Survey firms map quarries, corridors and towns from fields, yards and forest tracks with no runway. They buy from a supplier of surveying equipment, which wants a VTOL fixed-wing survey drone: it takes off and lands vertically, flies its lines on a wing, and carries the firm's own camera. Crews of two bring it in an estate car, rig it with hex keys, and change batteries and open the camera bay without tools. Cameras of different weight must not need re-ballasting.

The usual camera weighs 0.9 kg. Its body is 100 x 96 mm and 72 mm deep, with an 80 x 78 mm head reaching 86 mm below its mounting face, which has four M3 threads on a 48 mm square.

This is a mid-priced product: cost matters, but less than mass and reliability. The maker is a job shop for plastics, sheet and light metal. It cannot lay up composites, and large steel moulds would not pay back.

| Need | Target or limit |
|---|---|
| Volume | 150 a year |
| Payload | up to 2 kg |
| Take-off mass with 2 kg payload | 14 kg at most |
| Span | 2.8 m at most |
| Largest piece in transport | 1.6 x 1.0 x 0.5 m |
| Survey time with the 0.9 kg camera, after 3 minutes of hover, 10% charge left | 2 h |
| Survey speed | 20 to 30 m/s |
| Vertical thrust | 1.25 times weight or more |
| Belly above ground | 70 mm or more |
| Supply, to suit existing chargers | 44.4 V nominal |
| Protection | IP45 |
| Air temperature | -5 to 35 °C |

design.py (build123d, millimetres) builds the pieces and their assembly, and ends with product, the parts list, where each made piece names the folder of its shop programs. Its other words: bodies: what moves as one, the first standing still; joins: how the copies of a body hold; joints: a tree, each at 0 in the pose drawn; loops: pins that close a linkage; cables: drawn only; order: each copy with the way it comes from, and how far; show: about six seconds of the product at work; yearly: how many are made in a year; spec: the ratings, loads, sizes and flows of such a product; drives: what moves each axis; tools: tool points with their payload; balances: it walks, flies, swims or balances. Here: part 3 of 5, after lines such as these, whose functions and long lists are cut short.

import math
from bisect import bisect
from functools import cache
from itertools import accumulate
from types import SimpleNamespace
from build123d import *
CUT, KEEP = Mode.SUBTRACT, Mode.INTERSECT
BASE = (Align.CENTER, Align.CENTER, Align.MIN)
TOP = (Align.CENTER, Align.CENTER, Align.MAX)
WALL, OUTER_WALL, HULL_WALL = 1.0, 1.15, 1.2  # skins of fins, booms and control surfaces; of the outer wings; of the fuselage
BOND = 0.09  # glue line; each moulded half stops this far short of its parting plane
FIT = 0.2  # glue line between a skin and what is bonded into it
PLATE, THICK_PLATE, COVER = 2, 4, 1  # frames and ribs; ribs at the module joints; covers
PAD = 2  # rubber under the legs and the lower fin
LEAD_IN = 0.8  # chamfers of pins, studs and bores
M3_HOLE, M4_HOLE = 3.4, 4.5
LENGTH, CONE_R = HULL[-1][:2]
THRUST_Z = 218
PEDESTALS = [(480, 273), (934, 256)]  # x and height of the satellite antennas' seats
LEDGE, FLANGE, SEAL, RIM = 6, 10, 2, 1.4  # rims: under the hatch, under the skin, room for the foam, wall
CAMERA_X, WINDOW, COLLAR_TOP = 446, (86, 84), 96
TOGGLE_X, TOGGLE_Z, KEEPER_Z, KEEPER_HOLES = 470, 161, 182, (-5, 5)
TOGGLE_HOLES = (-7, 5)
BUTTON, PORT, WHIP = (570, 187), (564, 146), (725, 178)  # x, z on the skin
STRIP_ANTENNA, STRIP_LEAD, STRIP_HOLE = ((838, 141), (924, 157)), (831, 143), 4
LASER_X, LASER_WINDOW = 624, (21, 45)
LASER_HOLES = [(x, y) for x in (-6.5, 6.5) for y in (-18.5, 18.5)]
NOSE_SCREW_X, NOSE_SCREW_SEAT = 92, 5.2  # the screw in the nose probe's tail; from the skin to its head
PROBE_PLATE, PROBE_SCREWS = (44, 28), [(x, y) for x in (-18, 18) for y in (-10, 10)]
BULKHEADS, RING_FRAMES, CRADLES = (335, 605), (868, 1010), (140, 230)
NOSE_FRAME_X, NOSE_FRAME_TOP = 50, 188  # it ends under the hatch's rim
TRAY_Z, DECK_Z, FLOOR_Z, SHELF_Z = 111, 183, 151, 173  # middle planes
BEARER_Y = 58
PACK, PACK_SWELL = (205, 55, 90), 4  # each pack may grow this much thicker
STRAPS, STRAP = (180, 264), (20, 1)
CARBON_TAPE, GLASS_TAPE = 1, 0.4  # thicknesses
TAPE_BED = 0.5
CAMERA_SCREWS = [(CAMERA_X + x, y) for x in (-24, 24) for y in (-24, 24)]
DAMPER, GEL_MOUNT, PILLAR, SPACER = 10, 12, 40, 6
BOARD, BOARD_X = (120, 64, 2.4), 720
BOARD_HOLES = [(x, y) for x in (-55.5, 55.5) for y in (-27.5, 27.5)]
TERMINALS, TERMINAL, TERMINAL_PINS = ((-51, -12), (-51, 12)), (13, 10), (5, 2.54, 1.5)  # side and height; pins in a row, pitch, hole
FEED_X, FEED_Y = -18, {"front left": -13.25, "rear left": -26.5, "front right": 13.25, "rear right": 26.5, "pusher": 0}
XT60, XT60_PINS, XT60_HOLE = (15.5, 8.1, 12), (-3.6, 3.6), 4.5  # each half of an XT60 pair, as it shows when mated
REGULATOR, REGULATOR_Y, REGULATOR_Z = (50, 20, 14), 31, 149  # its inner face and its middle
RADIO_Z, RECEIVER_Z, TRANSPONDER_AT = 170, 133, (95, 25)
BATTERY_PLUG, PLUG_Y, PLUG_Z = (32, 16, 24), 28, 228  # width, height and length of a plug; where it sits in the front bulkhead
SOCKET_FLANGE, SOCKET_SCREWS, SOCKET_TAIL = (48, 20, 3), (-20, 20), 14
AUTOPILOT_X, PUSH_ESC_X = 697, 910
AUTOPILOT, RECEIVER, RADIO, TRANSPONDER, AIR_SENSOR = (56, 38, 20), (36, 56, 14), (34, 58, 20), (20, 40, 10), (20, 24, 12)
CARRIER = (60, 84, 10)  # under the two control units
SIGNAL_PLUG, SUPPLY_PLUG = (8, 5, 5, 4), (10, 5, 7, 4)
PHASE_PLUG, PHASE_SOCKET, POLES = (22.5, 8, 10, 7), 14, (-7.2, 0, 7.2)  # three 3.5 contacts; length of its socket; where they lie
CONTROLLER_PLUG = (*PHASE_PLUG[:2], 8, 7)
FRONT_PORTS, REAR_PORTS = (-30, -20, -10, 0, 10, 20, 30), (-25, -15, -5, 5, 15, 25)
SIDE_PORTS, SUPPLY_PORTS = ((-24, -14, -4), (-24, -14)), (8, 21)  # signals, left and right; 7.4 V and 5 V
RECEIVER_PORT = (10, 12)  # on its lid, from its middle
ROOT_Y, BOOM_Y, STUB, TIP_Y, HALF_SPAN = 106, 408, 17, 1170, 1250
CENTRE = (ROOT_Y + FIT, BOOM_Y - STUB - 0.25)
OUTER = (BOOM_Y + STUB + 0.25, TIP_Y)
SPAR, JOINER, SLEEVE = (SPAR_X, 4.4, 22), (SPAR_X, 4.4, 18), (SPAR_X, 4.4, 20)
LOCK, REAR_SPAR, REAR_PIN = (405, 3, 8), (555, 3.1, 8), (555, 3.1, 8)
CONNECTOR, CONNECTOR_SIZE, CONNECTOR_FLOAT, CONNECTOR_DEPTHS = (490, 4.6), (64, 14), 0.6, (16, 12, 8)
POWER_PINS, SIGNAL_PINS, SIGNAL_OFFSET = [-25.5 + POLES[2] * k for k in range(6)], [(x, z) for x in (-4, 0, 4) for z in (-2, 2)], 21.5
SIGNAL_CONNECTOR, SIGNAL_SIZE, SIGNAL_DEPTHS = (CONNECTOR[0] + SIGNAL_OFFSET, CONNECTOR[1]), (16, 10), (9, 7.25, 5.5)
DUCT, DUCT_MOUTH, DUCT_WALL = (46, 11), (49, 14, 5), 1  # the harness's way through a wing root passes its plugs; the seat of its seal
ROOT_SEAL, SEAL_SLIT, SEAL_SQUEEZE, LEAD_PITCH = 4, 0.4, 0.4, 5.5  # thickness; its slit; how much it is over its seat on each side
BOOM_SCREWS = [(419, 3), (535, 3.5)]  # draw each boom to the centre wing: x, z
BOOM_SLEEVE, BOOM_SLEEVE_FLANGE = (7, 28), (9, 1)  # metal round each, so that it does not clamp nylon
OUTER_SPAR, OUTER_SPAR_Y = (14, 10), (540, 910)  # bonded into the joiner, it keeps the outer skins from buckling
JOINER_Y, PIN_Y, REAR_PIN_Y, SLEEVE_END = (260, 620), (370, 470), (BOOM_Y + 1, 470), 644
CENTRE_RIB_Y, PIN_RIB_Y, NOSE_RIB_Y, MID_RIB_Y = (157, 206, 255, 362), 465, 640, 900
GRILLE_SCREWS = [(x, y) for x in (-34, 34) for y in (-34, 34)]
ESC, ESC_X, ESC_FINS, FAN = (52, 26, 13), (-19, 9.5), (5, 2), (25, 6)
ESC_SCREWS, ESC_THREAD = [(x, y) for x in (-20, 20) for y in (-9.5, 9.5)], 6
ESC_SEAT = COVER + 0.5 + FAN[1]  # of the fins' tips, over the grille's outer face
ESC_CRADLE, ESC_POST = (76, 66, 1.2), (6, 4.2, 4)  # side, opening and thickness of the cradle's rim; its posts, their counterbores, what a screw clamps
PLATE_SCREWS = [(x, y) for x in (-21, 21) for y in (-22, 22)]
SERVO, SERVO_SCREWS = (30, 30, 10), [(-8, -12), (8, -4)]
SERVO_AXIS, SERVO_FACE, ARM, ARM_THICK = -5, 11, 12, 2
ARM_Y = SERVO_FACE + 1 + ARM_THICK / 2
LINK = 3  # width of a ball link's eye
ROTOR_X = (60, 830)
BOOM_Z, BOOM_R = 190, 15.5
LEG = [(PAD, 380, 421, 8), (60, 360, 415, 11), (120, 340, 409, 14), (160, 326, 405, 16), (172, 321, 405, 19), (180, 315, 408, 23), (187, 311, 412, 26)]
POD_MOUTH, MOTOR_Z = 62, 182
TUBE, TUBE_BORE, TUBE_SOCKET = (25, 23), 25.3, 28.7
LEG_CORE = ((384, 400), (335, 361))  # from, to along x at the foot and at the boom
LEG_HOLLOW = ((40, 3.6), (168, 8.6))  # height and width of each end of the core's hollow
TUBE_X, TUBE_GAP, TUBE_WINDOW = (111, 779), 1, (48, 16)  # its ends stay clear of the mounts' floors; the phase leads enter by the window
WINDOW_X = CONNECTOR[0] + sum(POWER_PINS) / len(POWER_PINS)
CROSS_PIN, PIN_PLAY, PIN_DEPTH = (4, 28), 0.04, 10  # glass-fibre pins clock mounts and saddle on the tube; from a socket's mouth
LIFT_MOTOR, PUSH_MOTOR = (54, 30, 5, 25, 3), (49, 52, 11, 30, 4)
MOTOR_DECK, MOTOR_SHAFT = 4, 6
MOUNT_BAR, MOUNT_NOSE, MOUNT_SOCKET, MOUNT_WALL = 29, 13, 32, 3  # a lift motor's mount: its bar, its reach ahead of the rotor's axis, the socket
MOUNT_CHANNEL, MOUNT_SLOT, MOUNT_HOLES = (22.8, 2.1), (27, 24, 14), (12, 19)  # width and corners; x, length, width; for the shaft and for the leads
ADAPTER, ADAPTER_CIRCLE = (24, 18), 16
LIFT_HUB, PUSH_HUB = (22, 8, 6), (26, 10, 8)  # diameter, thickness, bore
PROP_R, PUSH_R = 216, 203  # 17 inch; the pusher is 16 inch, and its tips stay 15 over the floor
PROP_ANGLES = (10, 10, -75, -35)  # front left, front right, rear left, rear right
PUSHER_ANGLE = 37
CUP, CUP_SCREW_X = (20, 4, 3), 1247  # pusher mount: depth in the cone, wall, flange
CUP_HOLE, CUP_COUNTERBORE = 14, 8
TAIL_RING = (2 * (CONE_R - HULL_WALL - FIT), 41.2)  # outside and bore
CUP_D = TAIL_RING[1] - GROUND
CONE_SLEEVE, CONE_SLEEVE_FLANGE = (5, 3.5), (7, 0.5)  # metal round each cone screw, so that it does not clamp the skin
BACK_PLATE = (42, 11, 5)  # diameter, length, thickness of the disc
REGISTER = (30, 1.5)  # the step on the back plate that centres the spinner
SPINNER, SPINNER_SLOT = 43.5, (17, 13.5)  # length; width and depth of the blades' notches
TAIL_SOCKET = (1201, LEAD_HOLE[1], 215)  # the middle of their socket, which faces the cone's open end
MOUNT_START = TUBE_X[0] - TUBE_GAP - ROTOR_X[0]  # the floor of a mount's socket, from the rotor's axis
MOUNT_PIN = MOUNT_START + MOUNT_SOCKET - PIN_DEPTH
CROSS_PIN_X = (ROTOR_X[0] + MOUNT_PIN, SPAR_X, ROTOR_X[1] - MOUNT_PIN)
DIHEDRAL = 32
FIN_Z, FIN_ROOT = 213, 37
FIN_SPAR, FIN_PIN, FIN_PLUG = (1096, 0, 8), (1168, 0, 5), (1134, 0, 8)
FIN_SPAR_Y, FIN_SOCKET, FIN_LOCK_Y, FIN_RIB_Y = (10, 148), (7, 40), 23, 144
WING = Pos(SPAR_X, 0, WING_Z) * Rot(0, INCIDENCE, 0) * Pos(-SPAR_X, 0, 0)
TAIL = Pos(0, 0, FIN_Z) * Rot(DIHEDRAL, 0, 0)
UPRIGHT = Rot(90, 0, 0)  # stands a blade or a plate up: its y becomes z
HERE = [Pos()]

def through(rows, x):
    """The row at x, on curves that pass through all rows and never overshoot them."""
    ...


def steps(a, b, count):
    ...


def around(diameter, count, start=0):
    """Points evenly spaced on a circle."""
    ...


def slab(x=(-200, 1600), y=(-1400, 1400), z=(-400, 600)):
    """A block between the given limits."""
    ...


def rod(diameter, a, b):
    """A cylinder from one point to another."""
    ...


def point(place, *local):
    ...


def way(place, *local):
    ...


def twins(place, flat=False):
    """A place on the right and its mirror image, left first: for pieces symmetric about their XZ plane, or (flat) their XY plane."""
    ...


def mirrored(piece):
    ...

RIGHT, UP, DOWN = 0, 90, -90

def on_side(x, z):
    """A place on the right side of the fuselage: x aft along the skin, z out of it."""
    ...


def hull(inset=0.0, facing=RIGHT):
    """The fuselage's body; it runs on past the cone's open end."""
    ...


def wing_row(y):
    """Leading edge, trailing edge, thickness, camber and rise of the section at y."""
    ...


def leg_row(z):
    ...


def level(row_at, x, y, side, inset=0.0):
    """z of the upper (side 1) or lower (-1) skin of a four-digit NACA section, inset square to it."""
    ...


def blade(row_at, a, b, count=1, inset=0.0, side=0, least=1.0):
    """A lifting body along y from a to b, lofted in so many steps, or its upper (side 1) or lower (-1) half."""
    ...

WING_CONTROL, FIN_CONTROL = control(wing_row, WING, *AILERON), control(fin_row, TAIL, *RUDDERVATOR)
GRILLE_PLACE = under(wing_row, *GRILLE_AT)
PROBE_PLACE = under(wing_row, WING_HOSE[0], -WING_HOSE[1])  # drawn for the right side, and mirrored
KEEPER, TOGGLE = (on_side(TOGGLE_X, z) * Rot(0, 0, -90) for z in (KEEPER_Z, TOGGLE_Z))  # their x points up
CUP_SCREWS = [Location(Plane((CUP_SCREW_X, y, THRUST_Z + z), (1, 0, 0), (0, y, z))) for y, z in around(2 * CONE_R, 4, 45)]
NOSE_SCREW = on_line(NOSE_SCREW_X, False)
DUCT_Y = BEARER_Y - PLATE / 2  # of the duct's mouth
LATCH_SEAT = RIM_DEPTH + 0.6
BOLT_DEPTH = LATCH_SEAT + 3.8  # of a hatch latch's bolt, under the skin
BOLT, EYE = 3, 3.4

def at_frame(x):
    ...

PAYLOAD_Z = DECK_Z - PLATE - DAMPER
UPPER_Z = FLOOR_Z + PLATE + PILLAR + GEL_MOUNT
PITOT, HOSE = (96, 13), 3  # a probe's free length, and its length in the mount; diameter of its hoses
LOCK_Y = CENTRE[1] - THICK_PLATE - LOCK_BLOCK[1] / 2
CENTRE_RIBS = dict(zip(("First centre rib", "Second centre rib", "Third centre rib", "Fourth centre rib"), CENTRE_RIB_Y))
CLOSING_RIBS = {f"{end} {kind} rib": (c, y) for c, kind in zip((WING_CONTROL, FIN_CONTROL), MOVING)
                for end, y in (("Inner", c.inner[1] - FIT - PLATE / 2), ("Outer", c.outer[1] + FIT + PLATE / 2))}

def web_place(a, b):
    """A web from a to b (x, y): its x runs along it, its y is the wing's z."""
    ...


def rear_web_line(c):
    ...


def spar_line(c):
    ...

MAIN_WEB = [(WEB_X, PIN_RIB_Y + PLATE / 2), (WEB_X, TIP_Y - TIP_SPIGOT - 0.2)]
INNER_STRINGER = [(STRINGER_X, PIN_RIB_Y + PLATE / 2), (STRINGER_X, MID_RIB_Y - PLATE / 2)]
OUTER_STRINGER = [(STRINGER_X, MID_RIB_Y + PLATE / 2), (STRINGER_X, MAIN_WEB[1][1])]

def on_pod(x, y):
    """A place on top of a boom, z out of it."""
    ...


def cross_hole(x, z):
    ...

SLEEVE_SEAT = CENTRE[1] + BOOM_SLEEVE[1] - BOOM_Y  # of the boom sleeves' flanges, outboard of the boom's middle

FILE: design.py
@cache
def make_leg_core():
    """A hollow strut in the thick part of a leg, which takes a landing straight to the tube"""
    (foot, top), inset = LEG_CORE, WALL + FIT + 0.1  # the formed shell thins least here
    with BuildPart() as core:
        with BuildSketch(Plane.XZ):
            Polygon((foot[0], PAD), (foot[1], PAD), (top[1], BOOM_Z - 10), (top[0], BOOM_Z - 10), align=None)
        extrude(amount=15, both=True)
        add(UPRIGHT * blade(leg_row, PAD + inset + 0.2, LEG[-1][0], 24, inset), mode=KEEP)
        add(rod(TUBE_SOCKET, (top[0] - 3, 0, BOOM_Z), (top[1] + 5, 0, BOOM_Z)))
        add(rod(TUBE_BORE, (top[0] - 4, 0, BOOM_Z), (top[1] + 6, 0, BOOM_Z)), mode=CUT)
        ends = []
        for z, width in LEG_HOLLOW:
            front, rear = through([(PAD, *foot), (BOOM_Z - 10, *top)], z)
            ends.append(Vector((front + rear) / 2, 0, z))
            with BuildSketch(Plane(ends[-1])):
                RectangleRounded(rear - front - 3, width, 1)
        loft(mode=CUT)
        add([rod(4, ends[0] + (0, -10, 3), ends[0] + (0, 10, 3)), rod(6, ends[1] - (0, 0, 1), ends[1] + (0, 0, 15))], mode=CUT)  # the powder's ways out
    return core.part


MOUNT_SCREWS = around(LIFT_MOTOR[3], 4, 45)


def mount_channel():
    """Seen from above: what is milled down to the deck, between the cheeks."""
    with BuildSketch() as sketch:
        with Locations((MOUNT_START - MOUNT_WALL, 0)):
            RectangleRounded(MOUNT_START, *MOUNT_CHANNEL, align=(Align.MAX, Align.CENTER))
    return sketch.sketch


@cache
def make_motor_mount():
    """In a pod, about the rotor's axis and the tube's: a deck that takes the motor's thrust and heat, two cheeks, and a socket for the tube.

    A glass-fibre pin, whose hole is reamed parallel to the motor's seat, clocks and holds it on the tube. It is anodised, and no carbon touches it"""
    wall, mouth, deck = MOUNT_START - MOUNT_WALL, MOUNT_START + MOUNT_SOCKET, MOTOR_Z - BOOM_Z
    bore, leads = TUBE_BORE / 2, MOUNT_HOLES[1] / 2
    with BuildPart() as mount:
        with BuildSketch():
            Polygon((-MOUNT_NOSE, 0), (wall - 0.6 * leads, 0), (wall, leads), (MOUNT_START, leads), (MOUNT_START, bore), (mouth - 0.5, bore), (mouth, bore + 0.5),
                    (mouth, TUBE_SOCKET / 2), (wall + 2, TUBE_SOCKET / 2), (wall, MOUNT_BAR / 2), (-MOUNT_NOSE, MOUNT_BAR / 2), align=None)
        revolve(axis=Axis.X)
        add([slab(x=(-MOUNT_BAR, wall), z=(-MOUNT_BAR, deck)), slab(x=(-MOUNT_BAR, MOUNT_NOSE), z=(deck + MOTOR_DECK, MOUNT_BAR))], mode=CUT)
        extrude(Pos(0, 0, deck + MOTOR_DECK) * mount_channel(), MOUNT_BAR, mode=CUT)
        with BuildSketch(Plane.XY.offset(deck)):
            Circle(MOUNT_HOLES[0] / 2)
            with Locations(*MOUNT_SCREWS):
                Circle(M3_HOLE / 2)
            with Locations((MOUNT_SLOT[0], 0)):
                SlotOverall(*MOUNT_SLOT[1:])
        extrude(amount=MOTOR_DECK, mode=CUT)
        add(cross_hole(MOUNT_PIN, 0), mode=CUT)
    return mount.part


# ================================================================ turned pieces of the drives, each along z, away from its motor
ADAPTER_SCREWS = around(ADAPTER_CIRCLE, 3)
ADAPTER_HOLE, ADAPTER_BORE, ADAPTER_SEAT, PILOT_DEPTH = 2.7, 5, 5, 5
LIFT_STUD, PUSH_STUD, STUD_TAP = 18, 23, 9
SPIGOT = REGISTER[0] - 0.06


def adapter_holes(high):
    """The reamed pilot for the motor's shaft, and three counterbored holes for M2.5."""
    return [rod(MOTOR_SHAFT, (0, 0, -1), (0, 0, PILOT_DEPTH)), Solid.make_cone(MOTOR_SHAFT / 2, 0, 0.3 * MOTOR_SHAFT, Plane((0, 0, PILOT_DEPTH)))] + [
        s for x, y in ADAPTER_SCREWS for s in (rod(ADAPTER_HOLE, (x, y, -1), (x, y, high)), rod(ADAPTER_BORE, (x, y, ADAPTER_SEAT), (x, y, high + 1)))]


@cache
def make_prop_adapter():
    """Centred on the motor's shaft and screwed to its bell; an M6 stud takes the propeller."""
    d, high = ADAPTER
    with BuildPart() as adapter:
        Cylinder(d / 2, high, align=BASE)
        chamfer(adapter.edges().sort_by(Axis.Z)[-1], LEAD_IN)
        Cylinder(LIFT_HUB[2] / 2, high + LIFT_STUD, align=BASE)
        chamfer(adapter.edges().sort_by(Axis.Z)[-1], LEAD_IN)
        add(adapter_holes(high), mode=CUT)
    return adapter.part


@cache
def make_spinner_back_plate():
    """The pusher's adapter: a boss on the motor, a stepped disc under the spinner and an M8 stud, tapped M3 for the spinner's screw."""
    d, high, thick = BACK_PLATE
    with BuildPart() as plate:
        Cylinder(ADAPTER[0] / 2, high, align=BASE)
        with Locations((0, 0, high - thick)):
            Cylinder(d / 2, thick - REGISTER[1], align=BASE)
            Cylinder(SPIGOT / 2, thick, align=BASE)
        Cylinder(PUSH_HUB[2] / 2, high + PUSH_STUD, align=BASE)
        chamfer(plate.edges().sort_by(Axis.Z)[-1], LEAD_IN)
        add(adapter_holes(high), mode=CUT)
        with Locations((0, 0, high + PUSH_STUD)):
            Cylinder(1.5, STUD_TAP, align=TOP, mode=CUT)
            Cylinder(1.25, STUD_TAP + 2, align=TOP, mode=CUT)
    return plate.part


SPINNER_NOSE = (3.6, (15.4, 25.5))  # radius at the tip, and a point (r, z) of the flank
SPINNER_BORES = [(REGISTER[0], 21), (26, REGISTER[1] + PUSH_STUD + 1)]
SPINNER_HEAD, SPINNER_SCREW = 5.8, 14  # the bore for its screw
SPINNER_SKIRT = 7.5


@cache
def make_spinner():
    r = BACK_PLATE[0] / 2
    with BuildPart() as spinner:
        with BuildSketch(Plane.XZ):
            with BuildLine():
                Polyline((SPINNER_NOSE[0], SPINNER), (0, SPINNER), (0, 0), (r, 0), (r, SPINNER_SKIRT))
                ThreePointArc((r, SPINNER_SKIRT), SPINNER_NOSE[1], (SPINNER_NOSE[0], SPINNER))
            make_face()
        revolve(axis=Axis.Z)
        for d, depth in SPINNER_BORES:
            Cylinder(d / 2, depth, align=BASE, mode=CUT)
        Cylinder(M3_HOLE / 2, SPINNER, align=BASE, mode=CUT)
        with Locations((0, 0, SPINNER)):
            Cylinder(SPINNER_HEAD / 2, SPINNER_SCREW, align=TOP, mode=CUT)
        Box(2 * r + 2, *SPINNER_SLOT, align=BASE, mode=CUT)
    return spinner.part


@cache
def make_pusher_mount():
    """The firewall: a cup in the tail ring, with four radial M3 threads. z = 0 is the motor's seat."""
    depth, wall, flange = CUP
    with BuildPart() as cup:
        Cylinder(CONE_R, flange, align=TOP)
        Cylinder(CUP_D / 2, depth + flange, align=TOP)
        chamfer(cup.edges().sort_by(Axis.Z)[0], LEAD_IN)
        with Locations((0, 0, -flange)):
            Cylinder(CUP_D / 2 - wall, depth + 1, align=TOP, mode=CUT)
        Cylinder(CUP_HOLE / 2, 10, mode=CUT)
        with Locations(*around(PUSH_MOTOR[3], 4)):
            Cylinder(M4_HOLE / 2, 2 * flange + 1, mode=CUT)
            with Locations((0, 0, -flange)):
                Cylinder(CUP_COUNTERBORE / 2, depth + 1, align=TOP, mode=CUT)
        add([rod(3, (x * 0.6, y * 0.6, CUP_SCREW_X - PUSH_X), (x, y, CUP_SCREW_X - PUSH_X)) for x, y in around(2 * CONE_R, 4, 45)], mode=CUT)
    return cup.part


PUSH_X = LENGTH + 0.1 + CUP[2]


@cache
def make_tail_ring():
    """Bonded in the cone's end. It ties the halves together, takes the thrust from the cup's flange and keeps the motor's heat off the skin"""
    depth, wall, flange = CUP
    with BuildPart() as ring:
        with Locations((0, 0, -flange)):
            Cylinder(TAIL_RING[0] / 2, depth, align=TOP)
            Cylinder(TAIL_RING[1] / 2, depth, align=TOP, mode=CUT)
        add([rod(CONE_SLEEVE[0] + FIT, (0.6 * x, 0.6 * y, CUP_SCREW_X - PUSH_X), (x, y, CUP_SCREW_X - PUSH_X)) for x, y in around(2 * CONE_R, 4, 45)], mode=CUT)
    return ring.part


@cache
def make_power_board():
    with BuildPart() as board:
        with BuildSketch():
            Rectangle(*BOARD[:2])
            with Locations(*BOARD_HOLES):
                Circle(1.6, mode=CUT)
            with Locations(*[(FEED_X + x, y) for x in XT60_PINS for y in FEED_Y.values()]):
                Circle(XT60_HOLE / 2, mode=CUT)
            count, pitch, hole = TERMINAL_PINS
            with Locations(*TERMINALS), GridLocations(pitch, pitch, count, count):
                Circle(hole / 2, mode=CUT)
        extrude(amount=BOARD[2])
    return board.part


# ================================================================ bought parts
@cache
def make_screw(kind, d, length):
    """A cap, button or tapping screw. The head bears on z = 0."""
    across, high = {"cap": {2: (3.8, 2), 2.5: (4.5, 2.5), 3: (5.5, 3), 4: (7, 4), 6: (10, 6)}, "button": {3: (5.7, 1.65)}, "pan": {2: (4, 1.6), 2.2: (4.2, 1.8)}}[kind][d]
    with BuildPart() as screw:
        Cylinder(across / 2, high, align=BASE)
        fillet(screw.edges().sort_by(Axis.Z)[-1], 0.25 if kind == "cap" else 0.7 * high)
        Cylinder(d / 2, length, align=TOP)
        chamfer(screw.edges().sort_by(Axis.Z)[0], 0.12 * d)
        with BuildSketch(Plane.XY.offset(high)):
            if kind == "pan":
                Rectangle(d, 0.45)
                Rectangle(0.45, d)
            else:
                RegularPolygon(0.42 * d, 6)
        extrude(amount=-0.55 * high, mode=CUT)
    return screw.part


@cache
def make_nut(d, flats, high, collar=0.0):
    with BuildPart() as nut:
        with BuildSketch():
            RegularPolygon(flats / 2, 6, major_radius=False)
        extrude(amount=high)
        if collar:
            Cylinder(0.46 * flats, high + collar, align=BASE)
        Cylinder(d / 2, 40, mode=CUT)
    return nut.part


@cache
def make_tube(outside, bore, length, lead_in=0.0):
    """A tube, rod, pin or washer along z."""
    with BuildPart() as tube:
        Cylinder(outside / 2, length, align=BASE)
        if bore:
            Cylinder(bore / 2, length, align=BASE, mode=CUT)
        if lead_in or not bore:
            chamfer(tube.edges().filter_by(GeomType.CIRCLE), lead_in or 0.1 * outside)
    return tube.part


@cache
def make_boom_tube():
    """One length from motor to motor, about the boom's own middle plane."""
    with BuildPart() as tube:
        add(rod(TUBE[0], (TUBE_X[0], 0, BOOM_Z), (TUBE_X[1], 0, BOOM_Z)))
        add(rod(TUBE[1], (TUBE_X[0], 0, BOOM_Z), (TUBE_X[1], 0, BOOM_Z)), mode=CUT)
        with BuildSketch(Plane.XY.offset(BOOM_Z)):
            with Locations((WINDOW_X, 0)):
                RectangleRounded(*TUBE_WINDOW, 6)
        extrude(amount=TUBE[0], mode=CUT)
        add([cross_hole(x, BOOM_Z) for x in CROSS_PIN_X], mode=CUT)
    return tube.part


BEARING = (13, 6, 5)  # 686ZZ


def bearing_heights(motor):
    return 2, motor[1] - 6 - BEARING[2]


@cache
def make_stator(motor):
    """Base, bearing tube and twelve wound teeth. z = 0 is the mounting face."""
    d, length, base, circle, thread = motor
    middle, stack = (base + length - 3) / 2, length - base - 15
    with BuildPart() as stator:
        Cylinder(d / 2 - (0 if motor == PUSH_MOTOR else 4), base, align=BASE)
        Cylinder(9, length - 6, align=BASE)
        with Locations((0, 0, middle)), PolarLocations(0, 12):
            with Locations((8, 0)):
                Box(d / 2 - 13.5, 2.5, stack, align=(Align.MIN, Align.CENTER, Align.CENTER))
            with Locations((12, 0)):
                Box(d / 2 - 18.6, 5.6, stack + 5, align=(Align.MIN, Align.CENTER, Align.CENTER))
            with Locations((d / 2 - 5.8, 0)):
                Box(1.2, 7.5, stack)
        Cylinder(5, length, align=BASE, mode=CUT)
        for z in (0, *bearing_heights(motor)):
            with Locations((0, 0, z)):
                Cylinder(BEARING[0] / 2, BEARING[2], align=BASE, mode=CUT)
        with Locations(*around(circle, 4, 45)):
            Cylinder(thread / 2, min(base + 0.5, 9), align=BASE, mode=CUT)
        if motor == PUSH_MOTOR:
            with Locations((0, 0, base / 2 + 1)), PolarLocations(d / 2, 8, 22.5):
                Box(7, 11, 5, mode=CUT)
    return stator.part

@cache
def make_bell(motor):
    """The can with its fourteen magnets, and the shaft with its retaining ring."""
    d, length, base = motor[:3]
    with BuildPart() as bell:
        with Locations((0, 0, base + 1)):
            Cylinder(d / 2, length - base - 1, align=BASE)
        chamfer(bell.edges().sort_by(Axis.Z)[-1], 2.5)
        with BuildSketch(Plane.XY.offset(length - 7)):  # the seam between can and end cap
            Circle(d / 2 + 1)
            Circle(d / 2 - 0.4, mode=CUT)
        extrude(amount=0.6, mode=CUT)
        Cylinder(d / 2 - 2, length - 4, align=BASE, mode=CUT)
        with Locations((0, 0, (base + length - 3) / 2)), PolarLocations(d / 2 - 3, 14):
            Box(2.6, 7, length - base - 14)
        with Locations((0, 0, length - 6)):
            Cylinder(4, 3, align=BASE)
        with Locations((0, 0, 0.4)):
            Cylinder(MOTOR_SHAFT / 2 - 0.01, length + 3.6, align=BASE)
        with Locations((0, 0, 1.2)):
            Cylinder(4.5, 0.75, align=BASE)
        with Locations(*[(x, y, length) for x, y in ADAPTER_SCREWS]):
            Cylinder(1.25, 4, align=TOP, mode=CUT)
        if motor == PUSH_MOTOR:
            with Locations((0, 0, length - 3.5)), PolarLocations(d / 2, 6):
                Box(9, 12, 4.5, mode=CUT)
    return bell.part


# Blade rows: radius, chord, thickness, angle
# 17 x 5.8
LIFT_BLADE = [(8, 13, 6, 6), (24, 22, 5, 20), (50, 38, 4.4, 22), (80, 42, 3.8, 16), (130, 34, 2.8, 10), (180, 23, 1.8, 7.5), (205, 15, 1.3, 6.5),
              (PROP_R, 6, 0.9, 6)]
# 16 x 12
PUSH_BLADE = [(9, 13, 8, 20), (22, 13, 7.5, 26), (50, 28, 5.5, 42), (78, 35, 4.4, 32), (124, 31, 3.2, 21.5), (170, 21, 2, 16), (193, 13, 1.4, 14),
              (PUSH_R, 5, 0.9, 13.5)]


@cache
def make_propeller(hub, hand):
    """Two blades that thrust toward +z; hand 1 turns anticlockwise seen from there."""
    rows = LIFT_BLADE if hub == LIFT_HUB else PUSH_BLADE
    sections = []
    for r in steps(rows[0][0], rows[-1][0], 26):
        chord, thick, angle = through(rows, r)
        a = math.radians(hand * angle)
        ring = [(chord / 2 * math.cos(t), thick / 2 * math.sin(t)) for t in steps(0, 2 * math.pi, 12)[:-1]]
        sections.append(Wire([Edge.make_spline([Vector(r, u * math.cos(a) - v * math.sin(a), hub[1] / 2 + u * math.sin(a) + v * math.cos(a)) for u, v in ring],
                                               periodic=True, parameters=list(range(13)))]))
    with BuildPart() as propeller:
        Cylinder(hub[0] / 2, hub[1], align=BASE)
        with PolarLocations(0, 2):
            add(Solid.make_loft(sections))
        Cylinder(hub[2] / 2 + 0.05, 40, mode=CUT)
    return propeller.part


SHAFT_PLACE = Pos(SERVO_AXIS, 0, COVER + SERVO[2] / 2) * Rot(-90, 0, 0)  # on a servo plate: z runs along the output shaft, y out through the plate


def servo_threads():
    return [(x - SERVO_AXIS, y) for x, y in SERVO_SCREWS]


@cache
def make_servo_case():
    with BuildPart() as case:
        with Locations((-SERVO_AXIS, 0, SERVO_FACE)):
            Box(SERVO[0], SERVO[2], SERVO[1], align=TOP)
        fillet(case.edges().filter_by(Axis.Z), 1)
        add(rod(5.06, (0, 0, SERVO_FACE - 7), (0, 0, SERVO_FACE + 1)), mode=CUT)
        add([rod(2, (x, -6, z), (x, 6, z)) for x, z in servo_threads()], mode=CUT)
    return case.part


@cache
def make_servo_output():
    """The output shaft with its arm, which points along x."""
    with BuildPart() as output:
        with BuildSketch(Plane.XY.offset(ARM_Y - ARM_THICK / 2)):
            Circle(4)
            with Locations((ARM / 2, 0)):
                SlotCenterToCenter(ARM, 5)
            with Locations((ARM, 0)):
                Circle(1, mode=CUT)
        extrude(amount=ARM_THICK)
        add(rod(5, (0, 0, SERVO_FACE - 6.95), (0, 0, ARM_Y)))
    return output.part


LINK_REACH, BALL, BALL_FLANGE = 14, 3.2, 0.3


@cache
def make_ball_link():
    with BuildPart() as link:
        Cylinder(2.75, LINK)
        add(rod(LINK + 0.6, (4, 0, 0), (LINK_REACH, 0, 0)))
        add(rod(2.6, (1.5, 0, 0), (5, 0, 0)))
        Cylinder(BALL / 2 + 0.03, 5, mode=CUT)
        add(rod(2, (5, 0, 0), (LINK_REACH + 1, 0, 0)), mode=CUT)
    return link.part


@cache
def make_link_ball():
    with BuildPart() as ball:
        Cylinder(BALL / 2, LINK + 0.1)
        with Locations((0, 0, -LINK / 2 - 0.05)):
            Cylinder(2, BALL_FLANGE, align=TOP)
        Cylinder(1.03, 5, mode=CUT)
    return ball.part


@cache
def make_unit(size, radius=2.0):
    """A cased electronic unit, a pack or a plug, standing on z = 0."""
    with BuildPart() as unit:
        Box(*size, align=BASE)
        fillet(unit.edges().filter_by(Axis.Z), radius)
    return unit.part


def plug_nose(size, play=0.0):
    """The part of a keyed plug that enters its socket, below z = 0."""
    return Pos(0, 0, -size[3] - play) * make_keyed_plug((size[0] - 2 + play, size[1] - 2 + play, size[3] + play))


@cache
def make_plug(size):
    """A keyed plug whose body stands on z = 0."""
    with BuildPart() as plug:
        add([make_keyed_plug(size[:3]), plug_nose(size)])
        chamfer(plug.faces().sort_by(Axis.Z)[0].edges(), 0.4)
    return plug.part


def sockets(size, places):
    return [at * plug_nose(size, 0.04) for at in places]


def port(x, y, z, turn):
    """Where a plug sits on an upright face that looks so many degrees from x; it lies flat."""
    return Pos(x, y, z) * Rot(0, 0, turn + 90) * Rot(90, 0, 0)


@cache
def make_phase_socket():
    """Its mouth lies in z = 0."""
    with BuildPart() as socket:
        Box(*PHASE_PLUG[:2], PHASE_SOCKET, align=TOP)
        add(sockets(PHASE_PLUG, HERE), mode=CUT)
    return socket.part


CARRIER_SIGNALS = [*(port(-CARRIER[0] / 2, y, CARRIER[2] / 2, 180) for y in FRONT_PORTS), *(port(CARRIER[0] / 2, y, CARRIER[2] / 2, 0) for y in REAR_PORTS),
                   *(port(x, s * CARRIER[1] / 2, CARRIER[2] / 2, 90 * s) for s, xs in zip((-1, 1), SIDE_PORTS) for x in xs)]
CARRIER_SUPPLIES = [port(x, s * CARRIER[1] / 2, CARRIER[2] / 2, 90 * s) for s in (-1, 1) for x in SUPPLY_PORTS]
RECEIVER_SOCKET = Pos(*RECEIVER_PORT, RECEIVER[2]) * Rot(0, 0, 90)


@cache
def make_carrier():
    with BuildPart() as carrier:
        add(make_unit(CARRIER))
        add(sockets(SIGNAL_PLUG, CARRIER_SIGNALS) + sockets(SUPPLY_PLUG, CARRIER_SUPPLIES), mode=CUT)
    return carrier.part


@cache
def make_receiver():
    with BuildPart() as receiver:
        add(make_unit(RECEIVER))
        add(sockets(SIGNAL_PLUG, [RECEIVER_SOCKET]), mode=CUT)
    return receiver.part


PUSH_ESC, PUSH_FINS = (68, 34, 16), (3, 4)
ESC_PORTS = [port(s * ESC[0] / 2, 0, CONTROLLER_PLUG[1] / 2, 90 - 90 * s) for s in (-1, 1)]
PUSH_PORT = port(PUSH_ESC[0] / 2, 0, 6, 0)


@cache
def make_controller(lift):
    """A motor controller with its finned heat sink on top, and the sockets of its plugs. A lift controller has four tapped bosses among its fins."""
    size, (high, pitch) = (ESC, ESC_FINS) if lift else (PUSH_ESC, PUSH_FINS)
    with BuildPart() as unit:
        Box(*size, align=BASE)
        with Locations((0, 0, size[2])):
            with GridLocations(0, pitch, 1, int(size[1] / pitch) - 1):
                Box(size[0] + 2, pitch / 2, high, align=TOP, mode=CUT)
            if lift:
                with Locations(*ESC_SCREWS):
                    Cylinder(2.2, high, align=TOP)
                    Cylinder(1, ESC_THREAD, align=TOP, mode=CUT)
        add(sockets(CONTROLLER_PLUG, ESC_PORTS if lift else [PUSH_PORT]), mode=CUT)
    return unit.part


@cache
def make_fan():
    side, high = FAN
    with BuildPart() as fan:
        add(make_unit((side, side, high)))
        Cylinder(side / 2 - 0.8, high, align=BASE, mode=CUT)
        Cylinder(5, high - 0.5, align=BASE)
        with Locations((0, 0, high / 2)), PolarLocations(8.3, 7):
            Box(7.4, 5, 0.5, rotation=(35, 0, 0))
    return fan.part


@cache
def make_strap():
    with BuildPart() as strap:
        with BuildSketch(Plane.YZ):
            with Locations((0, (PACK[2] + PLATE) / 2)):
                Rectangle(2 * (PACK[1] + 0.5 + STRAP[1]), PACK[2] + PLATE + 2 * STRAP[1])
                Rectangle(2 * (PACK[1] + 0.5), PACK[2] + PLATE, mode=CUT)
        extrude(amount=STRAP[0] / 2, both=True)
    return strap.part


@cache
def make_battery_socket():
    """A panel socket. Its flange lies behind the bulkhead, on z = 0, and the plug comes from +z."""
    with BuildPart() as socket:
        with BuildSketch():
            RectangleRounded(*SOCKET_FLANGE[:2], 3)
            with Locations(*[(x, 0) for x in SOCKET_SCREWS]):
                Circle(1.6, mode=CUT)
        extrude(amount=-SOCKET_FLANGE[2])
        with BuildSketch(Plane.XY.offset(PLATE)):
            RectangleRounded(*BATTERY_PLUG[:2], 2)
        extrude(amount=-PLATE - SOCKET_TAIL)
    return socket.part


@cache
def make_feed_socket():
    """The board's half of an XT60 pair; one end is cut off, so that the plug fits one way only."""
    with BuildPart() as socket:
        add(make_keyed_plug(XT60))
        with Locations(*[(x, 0) for x in XT60_PINS]):
            Cylinder(XT60_HOLE / 2 - 0.1, BOARD[2] + 1, align=TOP)
    return socket.part


@cache
def make_keyed_plug(size):
    with BuildPart() as plug:
        Box(*size, align=BASE)
        chamfer(plug.edges().filter_by(Axis.Z).group_by(Axis.X)[-1], 0.3 * size[1])
    return plug.part


LUG_PALM, LUG_BARREL = 2, (11, 12, 26)  # thickness; diameter, and from, to ahead of the screw


@cache
def make_pack_terminal():
    """A tinned brass block with an M6 thread, whose pins are soldered through the board."""
    count, pitch, hole = TERMINAL_PINS
    with BuildPart() as terminal:
        Box(TERMINAL[0], *TERMINAL, align=BASE)
        with GridLocations(pitch, pitch, count, count):
            Box(0.65 * hole, 0.65 * hole, BOARD[2] + 1, align=TOP)
        with Locations((0, 0, TERMINAL[1])):
            Cylinder(3, TERMINAL[1] - 1, align=TOP, mode=CUT)
    return terminal.part


@cache
def make_lug():
    """A crimped tube lug for 16 mm2, with an M6 eye."""
    d, near, far = LUG_BARREL
    with BuildPart() as lug:
        with BuildSketch():
            with Locations((-near / 2, 0)):
                SlotCenterToCenter(near, d + 1)
            Circle(3.2, mode=CUT)
        extrude(amount=LUG_PALM)
        add(rod(d, (-near, 0, d / 2), (-far, 0, d / 2)))
    return lug.part


@cache
def make_flanged(flange, body, bore=0):
    """A sleeve or a blanking plug: flange and body are (diameter, length), above and below z = 0."""
    with BuildPart() as part:
        Cylinder(flange[0] / 2, flange[1], align=BASE)
        Cylinder(body[0] / 2, body[1], align=TOP)
        if bore:
            Cylinder(bore / 2, 2 * (flange[1] + body[1]), mode=CUT)
    return part.part


STUD, DAMPER_THREAD, SHELF_POST = 6, 4, SHELF_Z - FLOOR_Z - PLATE


def post_thread(high):
    return DAMPER_THREAD if high in (DAMPER, GEL_MOUNT) else min(high - 1, 7)


@cache
def make_post(high, across, corners):
    """A hexagon standoff (6 corners) or a round rubber mount: an M3 stud below, an M3 thread on top."""
    with BuildPart() as post:
        with BuildSketch():
            RegularPolygon(across / 2, corners, major_radius=False) if corners else Circle(across / 2)
        extrude(amount=high)
        Cylinder(1.5, STUD, align=TOP)
        with Locations((0, 0, high)):
            Cylinder(1.5, post_thread(high), align=TOP, mode=CUT)
    return post.part


CAMERA, CAMERA_DEPTH, LASER_DEPTH = (100, 96, PAYLOAD_Z - PLATE / 2 - COLLAR_TOP - SEAL), 86, 24


@cache
def make_camera():
    """A five-lens oblique camera. It hangs from z = 0 with its head in the belly's window; one lens looks down and four look out at 45 degrees."""
    with BuildPart() as camera:
        Box(*CAMERA, align=TOP)
        Box(WINDOW[0] - 6, WINDOW[1] - 6, CAMERA_DEPTH, align=TOP)
        fillet(camera.edges().filter_by(Axis.Z), 6)
        chamfer(camera.faces().sort_by(Axis.Z)[0].edges(), 4)
        with Locations((0, 0, -CAMERA_DEPTH)):
            Cylinder(12, 4, mode=CUT)
        for x, y in around(2, 4):
            add(rod(18, (23 * x, 23 * y, 6 - CAMERA_DEPTH), (43 * x, 43 * y, -14 - CAMERA_DEPTH)), mode=CUT)
        with Locations(*[(x - CAMERA_X, y) for x, y in CAMERA_SCREWS]):
            Cylinder(1.5, 6, align=TOP, mode=CUT)
    return camera.part


@cache
def make_rangefinder():
    """z = 0 is its face."""
    with BuildPart() as unit:
        Box(LASER_WINDOW[0] - 2, LASER_WINDOW[1] - 2, LASER_DEPTH, align=TOP)
        fillet(unit.edges().filter_by(Axis.Z), 2)
        with Locations((0, -7.5), (0, 7.5)):
            Cylinder(5, 2, mode=CUT)
        with Locations(*LASER_HOLES):
            Cylinder(1, 6, align=TOP, mode=CUT)
    return unit.part


SOCKET_STUD, SOCKET_SEAT, SOCKET_NUT = 8, HULL_WALL + 0.15, 1.6


@cache
def make_antenna_socket():
    """An SMA bulkhead socket, 1/4-36 UNS. z = 0 is the outside of the skin."""
    with BuildPart() as socket:
        with Locations((0, 0, -SOCKET_SEAT)):
            Cylinder(4, 6, align=TOP)
            Cylinder(3.175, SOCKET_STUD, align=BASE)
    return socket.part


@cache
def make_satellite_antenna():
    with BuildPart() as antenna:
        Cylinder(11.5, 57, align=BASE)
        fillet(antenna.edges().sort_by(Axis.Z)[-1], 3)
        Cylinder(16.5, 2.5, align=BASE)
        Cylinder(3.175, SOCKET_STUD, align=BASE, mode=CUT)
        Cylinder(5, SOCKET_NUT + 0.1, align=BASE, mode=CUT)
    return antenna.part


WHIP_ELBOW, WHIP_LENGTH, WHIP_DROOP = 21, 120, 43


@cache
def make_whip_antenna():
    tip = Vector(WHIP_LENGTH, 0, WHIP_ELBOW + 8)
    with BuildPart() as antenna:
        Cylinder(4, 5, align=BASE)
        add(rod(10, (0, 0, 4), (0, 0, WHIP_ELBOW)))
        add(rod(10.6, (-6, 0, WHIP_ELBOW - 0.4), (30, 0, WHIP_ELBOW + 2)))
        add(rod(9, (0, 0, WHIP_ELBOW), tip))
        fillet(antenna.edges().sort_by(Axis.X)[-1], 3.5)
        Cylinder(3.175, SOCKET_STUD, align=BASE, mode=CUT)
        Cylinder(5, SOCKET_NUT + 0.1, align=BASE, mode=CUT)
    return antenna.part


def strip_place():
    a, b = (on_side(*p) for p in STRIP_ANTENNA)
    along = b.position - a.position
    out = way(a, 0, 0, 1) + way(b, 0, 0, 1)
    return Location(Plane((a.position + b.position) / 2, along, along.cross(out).cross(along))), along.length


@cache
def make_right_strip_antenna():
    """A flat antenna whose adhesive back follows the skin."""
    place, length = strip_place()
    with BuildPart() as antenna:
        with BuildSketch(Plane(place).offset(-2)):
            RectangleRounded(length, 11, 2)
        extrude(amount=6)
        add(hull(-BOND, DOWN), mode=CUT)
    return antenna.part


@cache
def make_left_strip_antenna():
    return mirrored(make_right_strip_antenna())


NIPPLE, STATIC_Z = (2, 5), 58  # diameter and length; the ring of static holes lies six diameters behind the tip


@cache
def make_pitot_tube():
    """The middle bore takes total pressure to one nipple, and the jacket round it static pressure to the other."""
    free, held = PITOT
    with BuildPart() as tube:
        Cylinder(3, held, align=TOP)
        Cylinder(3, free - 14, align=BASE)
        with Locations((0, 0, free - 14)):
            Cone(3, 1.8, 14, align=BASE)
        with BuildSketch():
            Circle(2.3)
            Circle(1.5, mode=CUT)
        extrude(amount=STATIC_Z + 2, mode=CUT)
        add([rod(0.8, (0.3 * x, 0.3 * y, STATIC_Z), (x, y, STATIC_Z)) for x, y in around(12, 4, 45)], mode=CUT)
        add(rod(2, (0, 0, -held + 4), (0, 0, free)), mode=CUT)
        for y, inner in ((-HOSE / 2, (0, -0.3, -held + 5)), (HOSE / 2, (0, 1.95, 1))):
            add(rod(NIPPLE[0], (0, y, -held), (0, y, -held - NIPPLE[1])))
            add([rod(1.2, (0, y, -held + 1), (0, y, -held - NIPPLE[1])), rod(0.7, (0, y, -held + 0.5), inner)], mode=CUT)
    return tube.part


@cache
def make_latch_case():
    with BuildPart() as case:
        add(slab(x=(-3, 26), y=(-6, 6), z=(-BOLT_DEPTH - 4, -LATCH_SEAT)))
        add([rod(BOLT + 0.1, (-4, 0, -BOLT_DEPTH), (22, 0, -BOLT_DEPTH)), slab(x=(7.4, 17), y=(-1.3, 1.3), z=(-BOLT_DEPTH, 0))], mode=CUT)
    return case.part


def latch_stem(tight=0.0):
    return slab(x=(7.5 + tight, 10.5 - tight), y=(tight - 1.2, 1.2 - tight), z=(-BOLT_DEPTH, 4))


@cache
def make_latch_bolt():
    """The sprung bolt, with the stem that reaches up through the skin."""
    with BuildPart() as bolt:
        add([latch_stem(), rod(BOLT, (-11, 0, -BOLT_DEPTH), (13, 0, -BOLT_DEPTH))])
    return bolt.part


@cache
def make_latch_lever():
    """The bolt's fin-shaped lever. Its foot keeps rain out of the hole under it."""
    with BuildPart() as lever:
        with BuildSketch(Plane.XZ):
            with BuildLine():
                Polyline((11, 20), (15, 20), (14, 0.8), (1.5, 0.8))
                ThreePointArc((1.5, 0.8), (3.5, 13), (11, 20))
            make_face()
        extrude(amount=2, both=True)
        with BuildSketch(Plane.XY.offset(0.2)):
            with Locations((9.5, 0)):
                RectangleRounded(17, 12, 3)
        extrude(amount=0.8)
        add(latch_stem(0.04), mode=CUT)
    return lever.part


LATCH_PAD = 0.1  # flat fittings touch the curved skin at their middle


@cache
def make_keeper():
    with BuildPart() as keeper:
        with BuildSketch(Plane.XY.offset(0.1)):
            SlotOverall(17, 8, rotation=90)
            with Locations(*[(0, y) for y in KEEPER_HOLES]):
                Circle(1.2, mode=CUT)
        extrude(amount=COVER)
        add(slab(x=(-1.5, 1.5), y=(-2, 2), z=(1, 6)))
    return keeper.part


@cache
def make_toggle_latch():
    """Shut: the lever lies on its base."""
    with BuildPart() as latch:
        add(slab(x=(-11, 11), y=(-6, 6), z=(LATCH_PAD, LATCH_PAD + COVER)))
        add(slab(x=(-13, 10), y=(-5, 5), z=(LATCH_PAD + COVER, 6.5)))
        add(slab(x=(-10, 8), y=(-3, 3), z=(LATCH_PAD + COVER, 7)), mode=CUT)
        add([rod(2.4, (x, 0, 0), (x, 0, 3)) for x in TOGGLE_HOLES], mode=CUT)
    return latch.part


@cache
def make_latch_loop():
    """The toggle latch's wire loop, which bears on the keeper."""
    hook = point(TOGGLE.inverse() * KEEPER, 2.3, 0, 4.3)
    with BuildPart() as loop:
        add([rod(1.8, (-3, y, 4.2), (hook.X + 1, y, hook.Z)) for y in (-5.9, 5.9)])
        add(rod(1.6, (hook.X, -5.9, hook.Z), (hook.X, 5.9, hook.Z)))
    return loop.part


BUTTON_DEPTH, PORT_DEPTH = 16, 12


@cache
def make_panel_part(head, thread, depth):
    """A push button or capped socket: head (diameter, height) outside, threaded body inside."""
    with BuildPart() as part:
        Cylinder(head[0] / 2, head[1], align=BASE)
        chamfer(part.edges().sort_by(Axis.Z)[-1], head[1] / 3)
        with Locations((0, 0, head[1])):
            Cylinder(0.28 * head[0], 0.8, mode=CUT)
        Cylinder(thread / 2, depth, align=TOP)
    return part.part


# Section, depths, and contacts (x, y, diameter)
BOOM_PAIR = (CONNECTOR_SIZE, CONNECTOR_DEPTHS, (*((x, 0, 3.5) for x in POWER_PINS), *((SIGNAL_OFFSET + x, y, 1) for x, y in SIGNAL_PINS)))
WING_PAIR = (SIGNAL_SIZE, SIGNAL_DEPTHS, tuple((x, y, 1) for x, y in SIGNAL_PINS))
FIN_PAIR = ((FIN_PLUG[2],) * 2, SIGNAL_DEPTHS, ())


@cache
def make_connector(size, depths, contacts, male):
    """One half of a blind-mate connector. The halves meet at z = 0.

    The contacts of a module's socket float, and its shell stands clear of the plug's tapered nose, so that the spars take all of the load."""
    round_one, (socket, plug, nose) = size[0] == size[1], depths
    grow = 0 if male else 0.2 if round_one else 2 * CONNECTOR_FLOAT
    with BuildPart() as half:
        with BuildSketch(Plane.XY.offset(0.25 if male else -socket)):
            Circle(size[0] / 2) if round_one else RectangleRounded(*size, 2)
        extrude(amount=plug - 0.25 if male else socket)
        with BuildSketch(Plane.XY.offset(0.25)):
            Circle((size[0] - 3 + grow) / 2) if round_one else RectangleRounded(size[0] - 4 + grow, size[1] - 4 + grow, 1 + grow / 2)
        extrude(amount=-nose - grow, mode=Mode.ADD if male else CUT)
        if male:
            chamfer(half.faces().sort_by(Axis.Z)[0].edges(), 0.4 if contacts else LEAD_IN)
        for x, y, d in contacts:
            add(rod(d + 0.04 * male, (x, y, -nose - 2), (x, y, 0 if male else -1)), mode=CUT if male else Mode.ADD)
    return half.part


@cache
def make_threaded_rod(length):
    with BuildPart() as pushrod:
        Cylinder(1, length, align=TOP)
    return pushrod.part


# ================================================================ where each copy lies (left before right, front before rear)
ALONG_Y, FLIP = Rot(-90, 0, 0), Rot(180, 0, 0)
CONTROLS = (WING_CONTROL, FIN_CONTROL)
LEFT_FIN = Pos(0, 0, FIN_Z) * Rot(-DIHEDRAL, 0, 0)
BOOMS = [Pos(0, y, 0) for y in (-BOOM_Y, BOOM_Y)]
PODS = [b * Pos(x, 0, 0) * Rot(0, 0, turn) for x, turn in zip(ROTOR_X, (0, 180)) for b in BOOMS]
LIFT_MOTORS = [p * Pos(0, 0, MOTOR_Z) * FLIP for p in PODS]
LIFT_ROTORS = [Pos(p.position) * Rot(0, 0, a) * FLIP for p, a in zip(LIFT_MOTORS, PROP_ANGLES)]
LIFT_SEATS = [r * Pos(0, 0, LIFT_MOTOR[1] + ADAPTER[1] + LIFT_HUB[1]) for r in LIFT_ROTORS]
PUSHER = Location(Plane((PUSH_X, 0, THRUST_Z), (0, 0, -1), (1, 0, 0)))
PUSH_ROTOR = PUSHER * Rot(0, 0, -PUSHER_ANGLE)
PUSH_SEAT = PUSH_ROTOR * Pos(0, 0, PUSH_MOTOR[1] + BACK_PLATE[1] + PUSH_HUB[1])
SPINNER_PLACE = PUSH_SEAT * Pos(0, 0, -PUSH_HUB[1] - REGISTER[1])
WHIPS = twins(on_side(*WHIP) * Rot(0, 0, WHIP_DROOP))
SATELLITES = [Pos(x, 0, z) for x, z in PEDESTALS]
BOARD_PLACE = Pos(BOARD_X, 0, FLOOR_Z + PLATE / 2 + SPACER)
CARRIER_PLACE = Pos(AUTOPILOT_X, 0, UPPER_Z + PLATE / 2)
NOSE_FACE = NOSE_FRAME_X + PLATE / 2
RADIO_PLACE, RECEIVER_PLACE = (at_frame(NOSE_FACE) * Pos(0, z) * Rot(0, 0, 90) for z in (RADIO_Z, RECEIVER_Z))
REGULATORS = twins(Location(Plane((NOSE_FACE + REGULATOR[1] / 2, REGULATOR_Y, REGULATOR_Z), (0, 0, 1), (0, 1, 0))))
TRANSPONDER_PLACE = Pos(*TRANSPONDER_AT, TRAY_Z + PLATE / 2) * Rot(0, 0, 90)
PUSH_ESC_PLACE = Pos(PUSH_ESC_X, 0, SHELF_Z - PLATE / 2) * FLIP
PHASE_Z = MOTOR_Z + MOTOR_DECK + 0.1 + PHASE_PLUG[1] / 2  # a lift motor's socket is bonded on its mount's deck, between the cheeks
PHASE_X = MOUNT_START - MOUNT_WALL - MOUNT_CHANNEL[1] - PHASE_SOCKET  # of its mouth, from the rotor's axis
PHASE_PORTS = [p * port(PHASE_X, 0, PHASE_Z, 180) for p in PODS] + [port(TAIL_SOCKET[0] + PHASE_SOCKET / 2, *TAIL_SOCKET[1:], 0)]
LINK_Y = ARM_THICK / 2 + BALL_FLANGE + LINK / 2 + 0.05
WASHER = 1.6
PACK_SOCKETS = [Location(Plane((BULKHEADS[0] + PLATE / 2, y, PLUG_Z), (0, 1, 0), (-1, 0, 0))) for y in (-PLUG_Y, PLUG_Y)]
CONE_SEATS = [p * Pos(0, 0, CUP_D / 2 + CONE_SLEEVE[1] - CONE_R) for p in CUP_SCREWS]
BOOM_SEATS = [twins(WING * Pos(x, BOOM_Y + SLEEVE_SEAT, z) * ALONG_Y)[side] for side in (0, 1) for x, z in BOOM_SCREWS]
LEFT_PROBE = twins(WING * PROBE_PLACE)[0]
BOARD_TOP = BOARD_PLACE * Pos(0, 0, BOARD[2])
LUGS = [BOARD_TOP * Pos(x, y, TERMINAL[1]) for x, y in TERMINALS]
GRILLES = twins(WING * GRILLE_PLACE)
ESCS = [g * Pos(x, 0, ESC_SEAT + ESC[2]) * FLIP * Rot(0, 0, 90) for x in ESC_X for g in GRILLES]


def spanwise(x, z, y):
    return twins(WING * Pos(x, y, z) * ALONG_Y)


def over_wing(x, y):
    """A place on the upper skin, z out of it."""
    rise = level(wing_row, x + 1, y, 1) - level(wing_row, x - 1, y, 1)
    return WING * Location(Plane((x, y, level(wing_row, x, y, 1)), (2, 0, rise), (-rise, 0, 2)))


def ribs(frame, y):
    return twins(frame * Pos(0, y, 0) * UPRIGHT, flat=True)


def each_control(place, flat=False):
    return [p for c in CONTROLS for p in twins(c.frame * place(c), flat)]


def on_plane(points, z, turn=Pos()):
    return [Pos(x, y, z) * turn for x, y in points]


def link_ends(c):
    near = c.link * Pos(0, 0, LINK_Y)
    return near, near * Pos(c.length, 0, 0) * Rot(0, 0, 180)


AT = {
    "Front bulkhead": [at_frame(BULKHEADS[0])], "Rear bulkhead": [at_frame(BULKHEADS[1])],
    "Ring frame": [at_frame(RING_FRAMES[0])], "Tail frame": [at_frame(RING_FRAMES[1])], "Nose frame": [at_frame(NOSE_FRAME_X)],
    "Front cradle": [at_frame(CRADLES[0])], "Rear cradle": [at_frame(CRADLES[1])],
    "Wing bearer": ribs(Pos(), BEARER_Y),
    "Leg pad": [b * Pos((LEG[0][1] + LEG[0][2]) / 2, 0, -0.1) for b in BOOMS],
    "Centre root rib": ribs(WING, CENTRE[0] + PLATE / 2), "Centre end rib": ribs(WING, CENTRE[1] - THICK_PLATE / 2),
    "Outer root rib": ribs(WING, OUTER[0] + THICK_PLATE / 2), "Pin rib": ribs(WING, PIN_RIB_Y), "Nose rib": ribs(WING, NOSE_RIB_Y),
    "Middle rib": ribs(WING, MID_RIB_Y),
    "Spar rib": ribs(WING, MID_RIB_Y), "Outer spar": spanwise(*JOINER[:2], OUTER_SPAR_Y[0]),
    "Blanking plug": twins(over_wing(LOCK[0], LOCK_Y)) + [b * on_pod(x + u, v) for b in BOOMS for x in ROTOR_X for u, v in MOUNT_SCREWS],
    **{name: ribs(WING, y) for name, y in CENTRE_RIBS.items()}, **{name: ribs(c.frame, y) for name, (c, y) in CLOSING_RIBS.items()},
    "Root seal": ribs(WING, DUCT_Y + DUCT_MOUTH[2] - ROOT_SEAL / 2), "Socket plate": ribs(WING, BOOM_Y + STUB - PLATE / 2),
    "Socket frame": [at_frame(TAIL_SOCKET[0])], "Cross pin": [b * Pos(x, -CROSS_PIN[1] / 2, BOOM_Z) * ALONG_Y for b in BOOMS for x in CROSS_PIN_X],
    "Fin nose tape": twins(TAIL, flat=True),
    "Inner stringer": twins(WING * web_place(*INNER_STRINGER), flat=True), "Outer stringer": twins(WING * web_place(*OUTER_STRINGER), flat=True),
    "Nose screw": [NOSE_SCREW * Pos(0, 0, NOSE_SCREW_SEAT)], "Nose nut": [NOSE_SCREW * Pos(0, 0, -HULL_WALL - FIT - TAPE_BED - CARBON_TAPE - 0.05) * FLIP],
    "Probe screw": [LEFT_PROBE * Pos(x, y, 0) * FLIP for x, y in PROBE_SCREWS],
    "Nut plate": twins(WING * Pos(BOOM_SCREWS[1][0], CENTRE[1] - THICK_PLATE, BOOM_SCREWS[1][1]) * ALONG_Y * FLIP),
    "Boom screw": [p * Pos(0, 0, BOOM_SLEEVE_FLANGE[1]) for p in BOOM_SEATS],
    "Fin root rib": ribs(TAIL, FIN_ROOT + 0.25 + THICK_PLATE / 2), "Fin rib": ribs(TAIL, FIN_RIB_Y),
    "Main web": twins(WING * web_place(*MAIN_WEB), flat=True),
    "Aileron web": twins(WING * web_place(*rear_web_line(WING_CONTROL)), flat=True),
    "Ruddervator web": twins(TAIL * web_place(*rear_web_line(FIN_CONTROL)), flat=True),
    "Aileron spar": twins(WING * web_place(*spar_line(WING_CONTROL)), flat=True),
    "Ruddervator spar": twins(TAIL * web_place(*spar_line(FIN_CONTROL)), flat=True),
    "Aileron hinge": twins(WING * WING_CONTROL.hinge), "Ruddervator hinge": twins(TAIL * FIN_CONTROL.hinge),
    "Horn": twins(WING * WING_CONTROL.horn * UPRIGHT, flat=True), "Fin horn": twins(TAIL * FIN_CONTROL.horn * UPRIGHT, flat=True),
    "Aileron servo plate": twins(WING * WING_CONTROL.plate * Pos(0, 0, COVER / 2), flat=True),
    "Fin servo plate": twins(TAIL * FIN_CONTROL.plate * Pos(0, 0, COVER / 2), flat=True),
    "Grille": GRILLES,
    "Lock block": twins(WING * Pos(LOCK[0], LOCK_Y, LOCK[1]) * ALONG_Y),
    "Wing lock pin": spanwise(*LOCK[:2], PIN_Y[0]),
    "Fin spar": twins(TAIL * Pos(FIN_SPAR[0], FIN_SPAR_Y[0], 0) * ALONG_Y),
    "Prop adapter": [r * Pos(0, 0, LIFT_MOTOR[1]) for r in LIFT_ROTORS],
    "Wing sleeve": spanwise(*SLEEVE[:2], OUTER[0]), "Wing joiner": spanwise(*JOINER[:2], JOINER_Y[0]), "Rear pin": spanwise(*REAR_PIN[:2], REAR_PIN_Y[0]),
    "Fin pin": twins(TAIL * Pos(FIN_PIN[0], 22, 0) * ALONG_Y),
    "Lift bearing": [m * Pos(0, 0, z) for m in LIFT_MOTORS for z in bearing_heights(LIFT_MOTOR)],
    "Pusher bearing": [PUSHER * Pos(0, 0, z) for z in bearing_heights(PUSH_MOTOR)],
    "Lift motor screw": [p * Pos(x, y, MOTOR_Z + MOTOR_DECK) for p in PODS for x, y in MOUNT_SCREWS],
    "Pusher motor screw": [PUSHER * Pos(x, y, -CUP[2]) * FLIP for x, y in around(PUSH_MOTOR[3], 4)],
    "Adapter screw": [r * Pos(x, y, m[1] + ADAPTER_SEAT) for r, m in [*((r, LIFT_MOTOR) for r in LIFT_ROTORS), (PUSH_ROTOR, PUSH_MOTOR)]
                      for x, y in ADAPTER_SCREWS],
    "Servo case": each_control(lambda c: c.servo * SHAFT_PLACE),
    "Servo output": each_control(lambda c: c.servo * SHAFT_PLACE * Rot(0, 0, 90)),
    "Ball link": [p for c in CONTROLS for side in (0, 1) for p in (twins(c.frame * end)[side] for end in link_ends(c))],
    "Aileron rod": twins(WING * link_ends(WING_CONTROL)[0] * Pos((WING_CONTROL.length - WING_CONTROL.rod) / 2, 0, 0) * Rot(0, -90, 0)),
    "Ruddervator rod": twins(TAIL * link_ends(FIN_CONTROL)[0] * Pos((FIN_CONTROL.length - FIN_CONTROL.rod) / 2, 0, 0) * Rot(0, -90, 0)),
    "Arm screw": each_control(lambda c: link_ends(c)[0] * Pos(0, 0, LINK / 2 + 0.05)),
    "Horn screw": each_control(lambda c: link_ends(c)[1] * Pos(0, 0, LINK / 2 + 0.05)),
    "Horn nut": each_control(lambda c: link_ends(c)[1] * Pos(0, 0, -LINK_Y - PLATE / 2) * FLIP),
    "Servo screw": [twins(c.frame * c.servo * Pos(x, y, 0) * FLIP)[side] for c in CONTROLS for side in (0, 1) for x, y in SERVO_SCREWS],

    "Plate screw": [twins(c.frame * c.plate * Pos(x, y, 0) * FLIP)[side] for c in CONTROLS for side in (0, 1) for x, y in PLATE_SCREWS],
    "Grille screw": [g * Pos(x, y, 0) * FLIP for g in GRILLES for x, y in GRILLE_SCREWS],
    "Lift controller": ESCS,
    "Controller plug": [p * at for p in ESCS for at in ESC_PORTS], "Controller fan": [p * Pos(0, 0, ESC[2]) for p in ESCS],
    "Controller screw": [p * Pos(x, y, ESC[2] + ESC_POST[2]) for p in ESCS for x, y in ESC_SCREWS],
    "Signal plug": [CARRIER_PLACE * at for at in CARRIER_SIGNALS], "Supply plug": [CARRIER_PLACE * at for at in CARRIER_SUPPLIES],
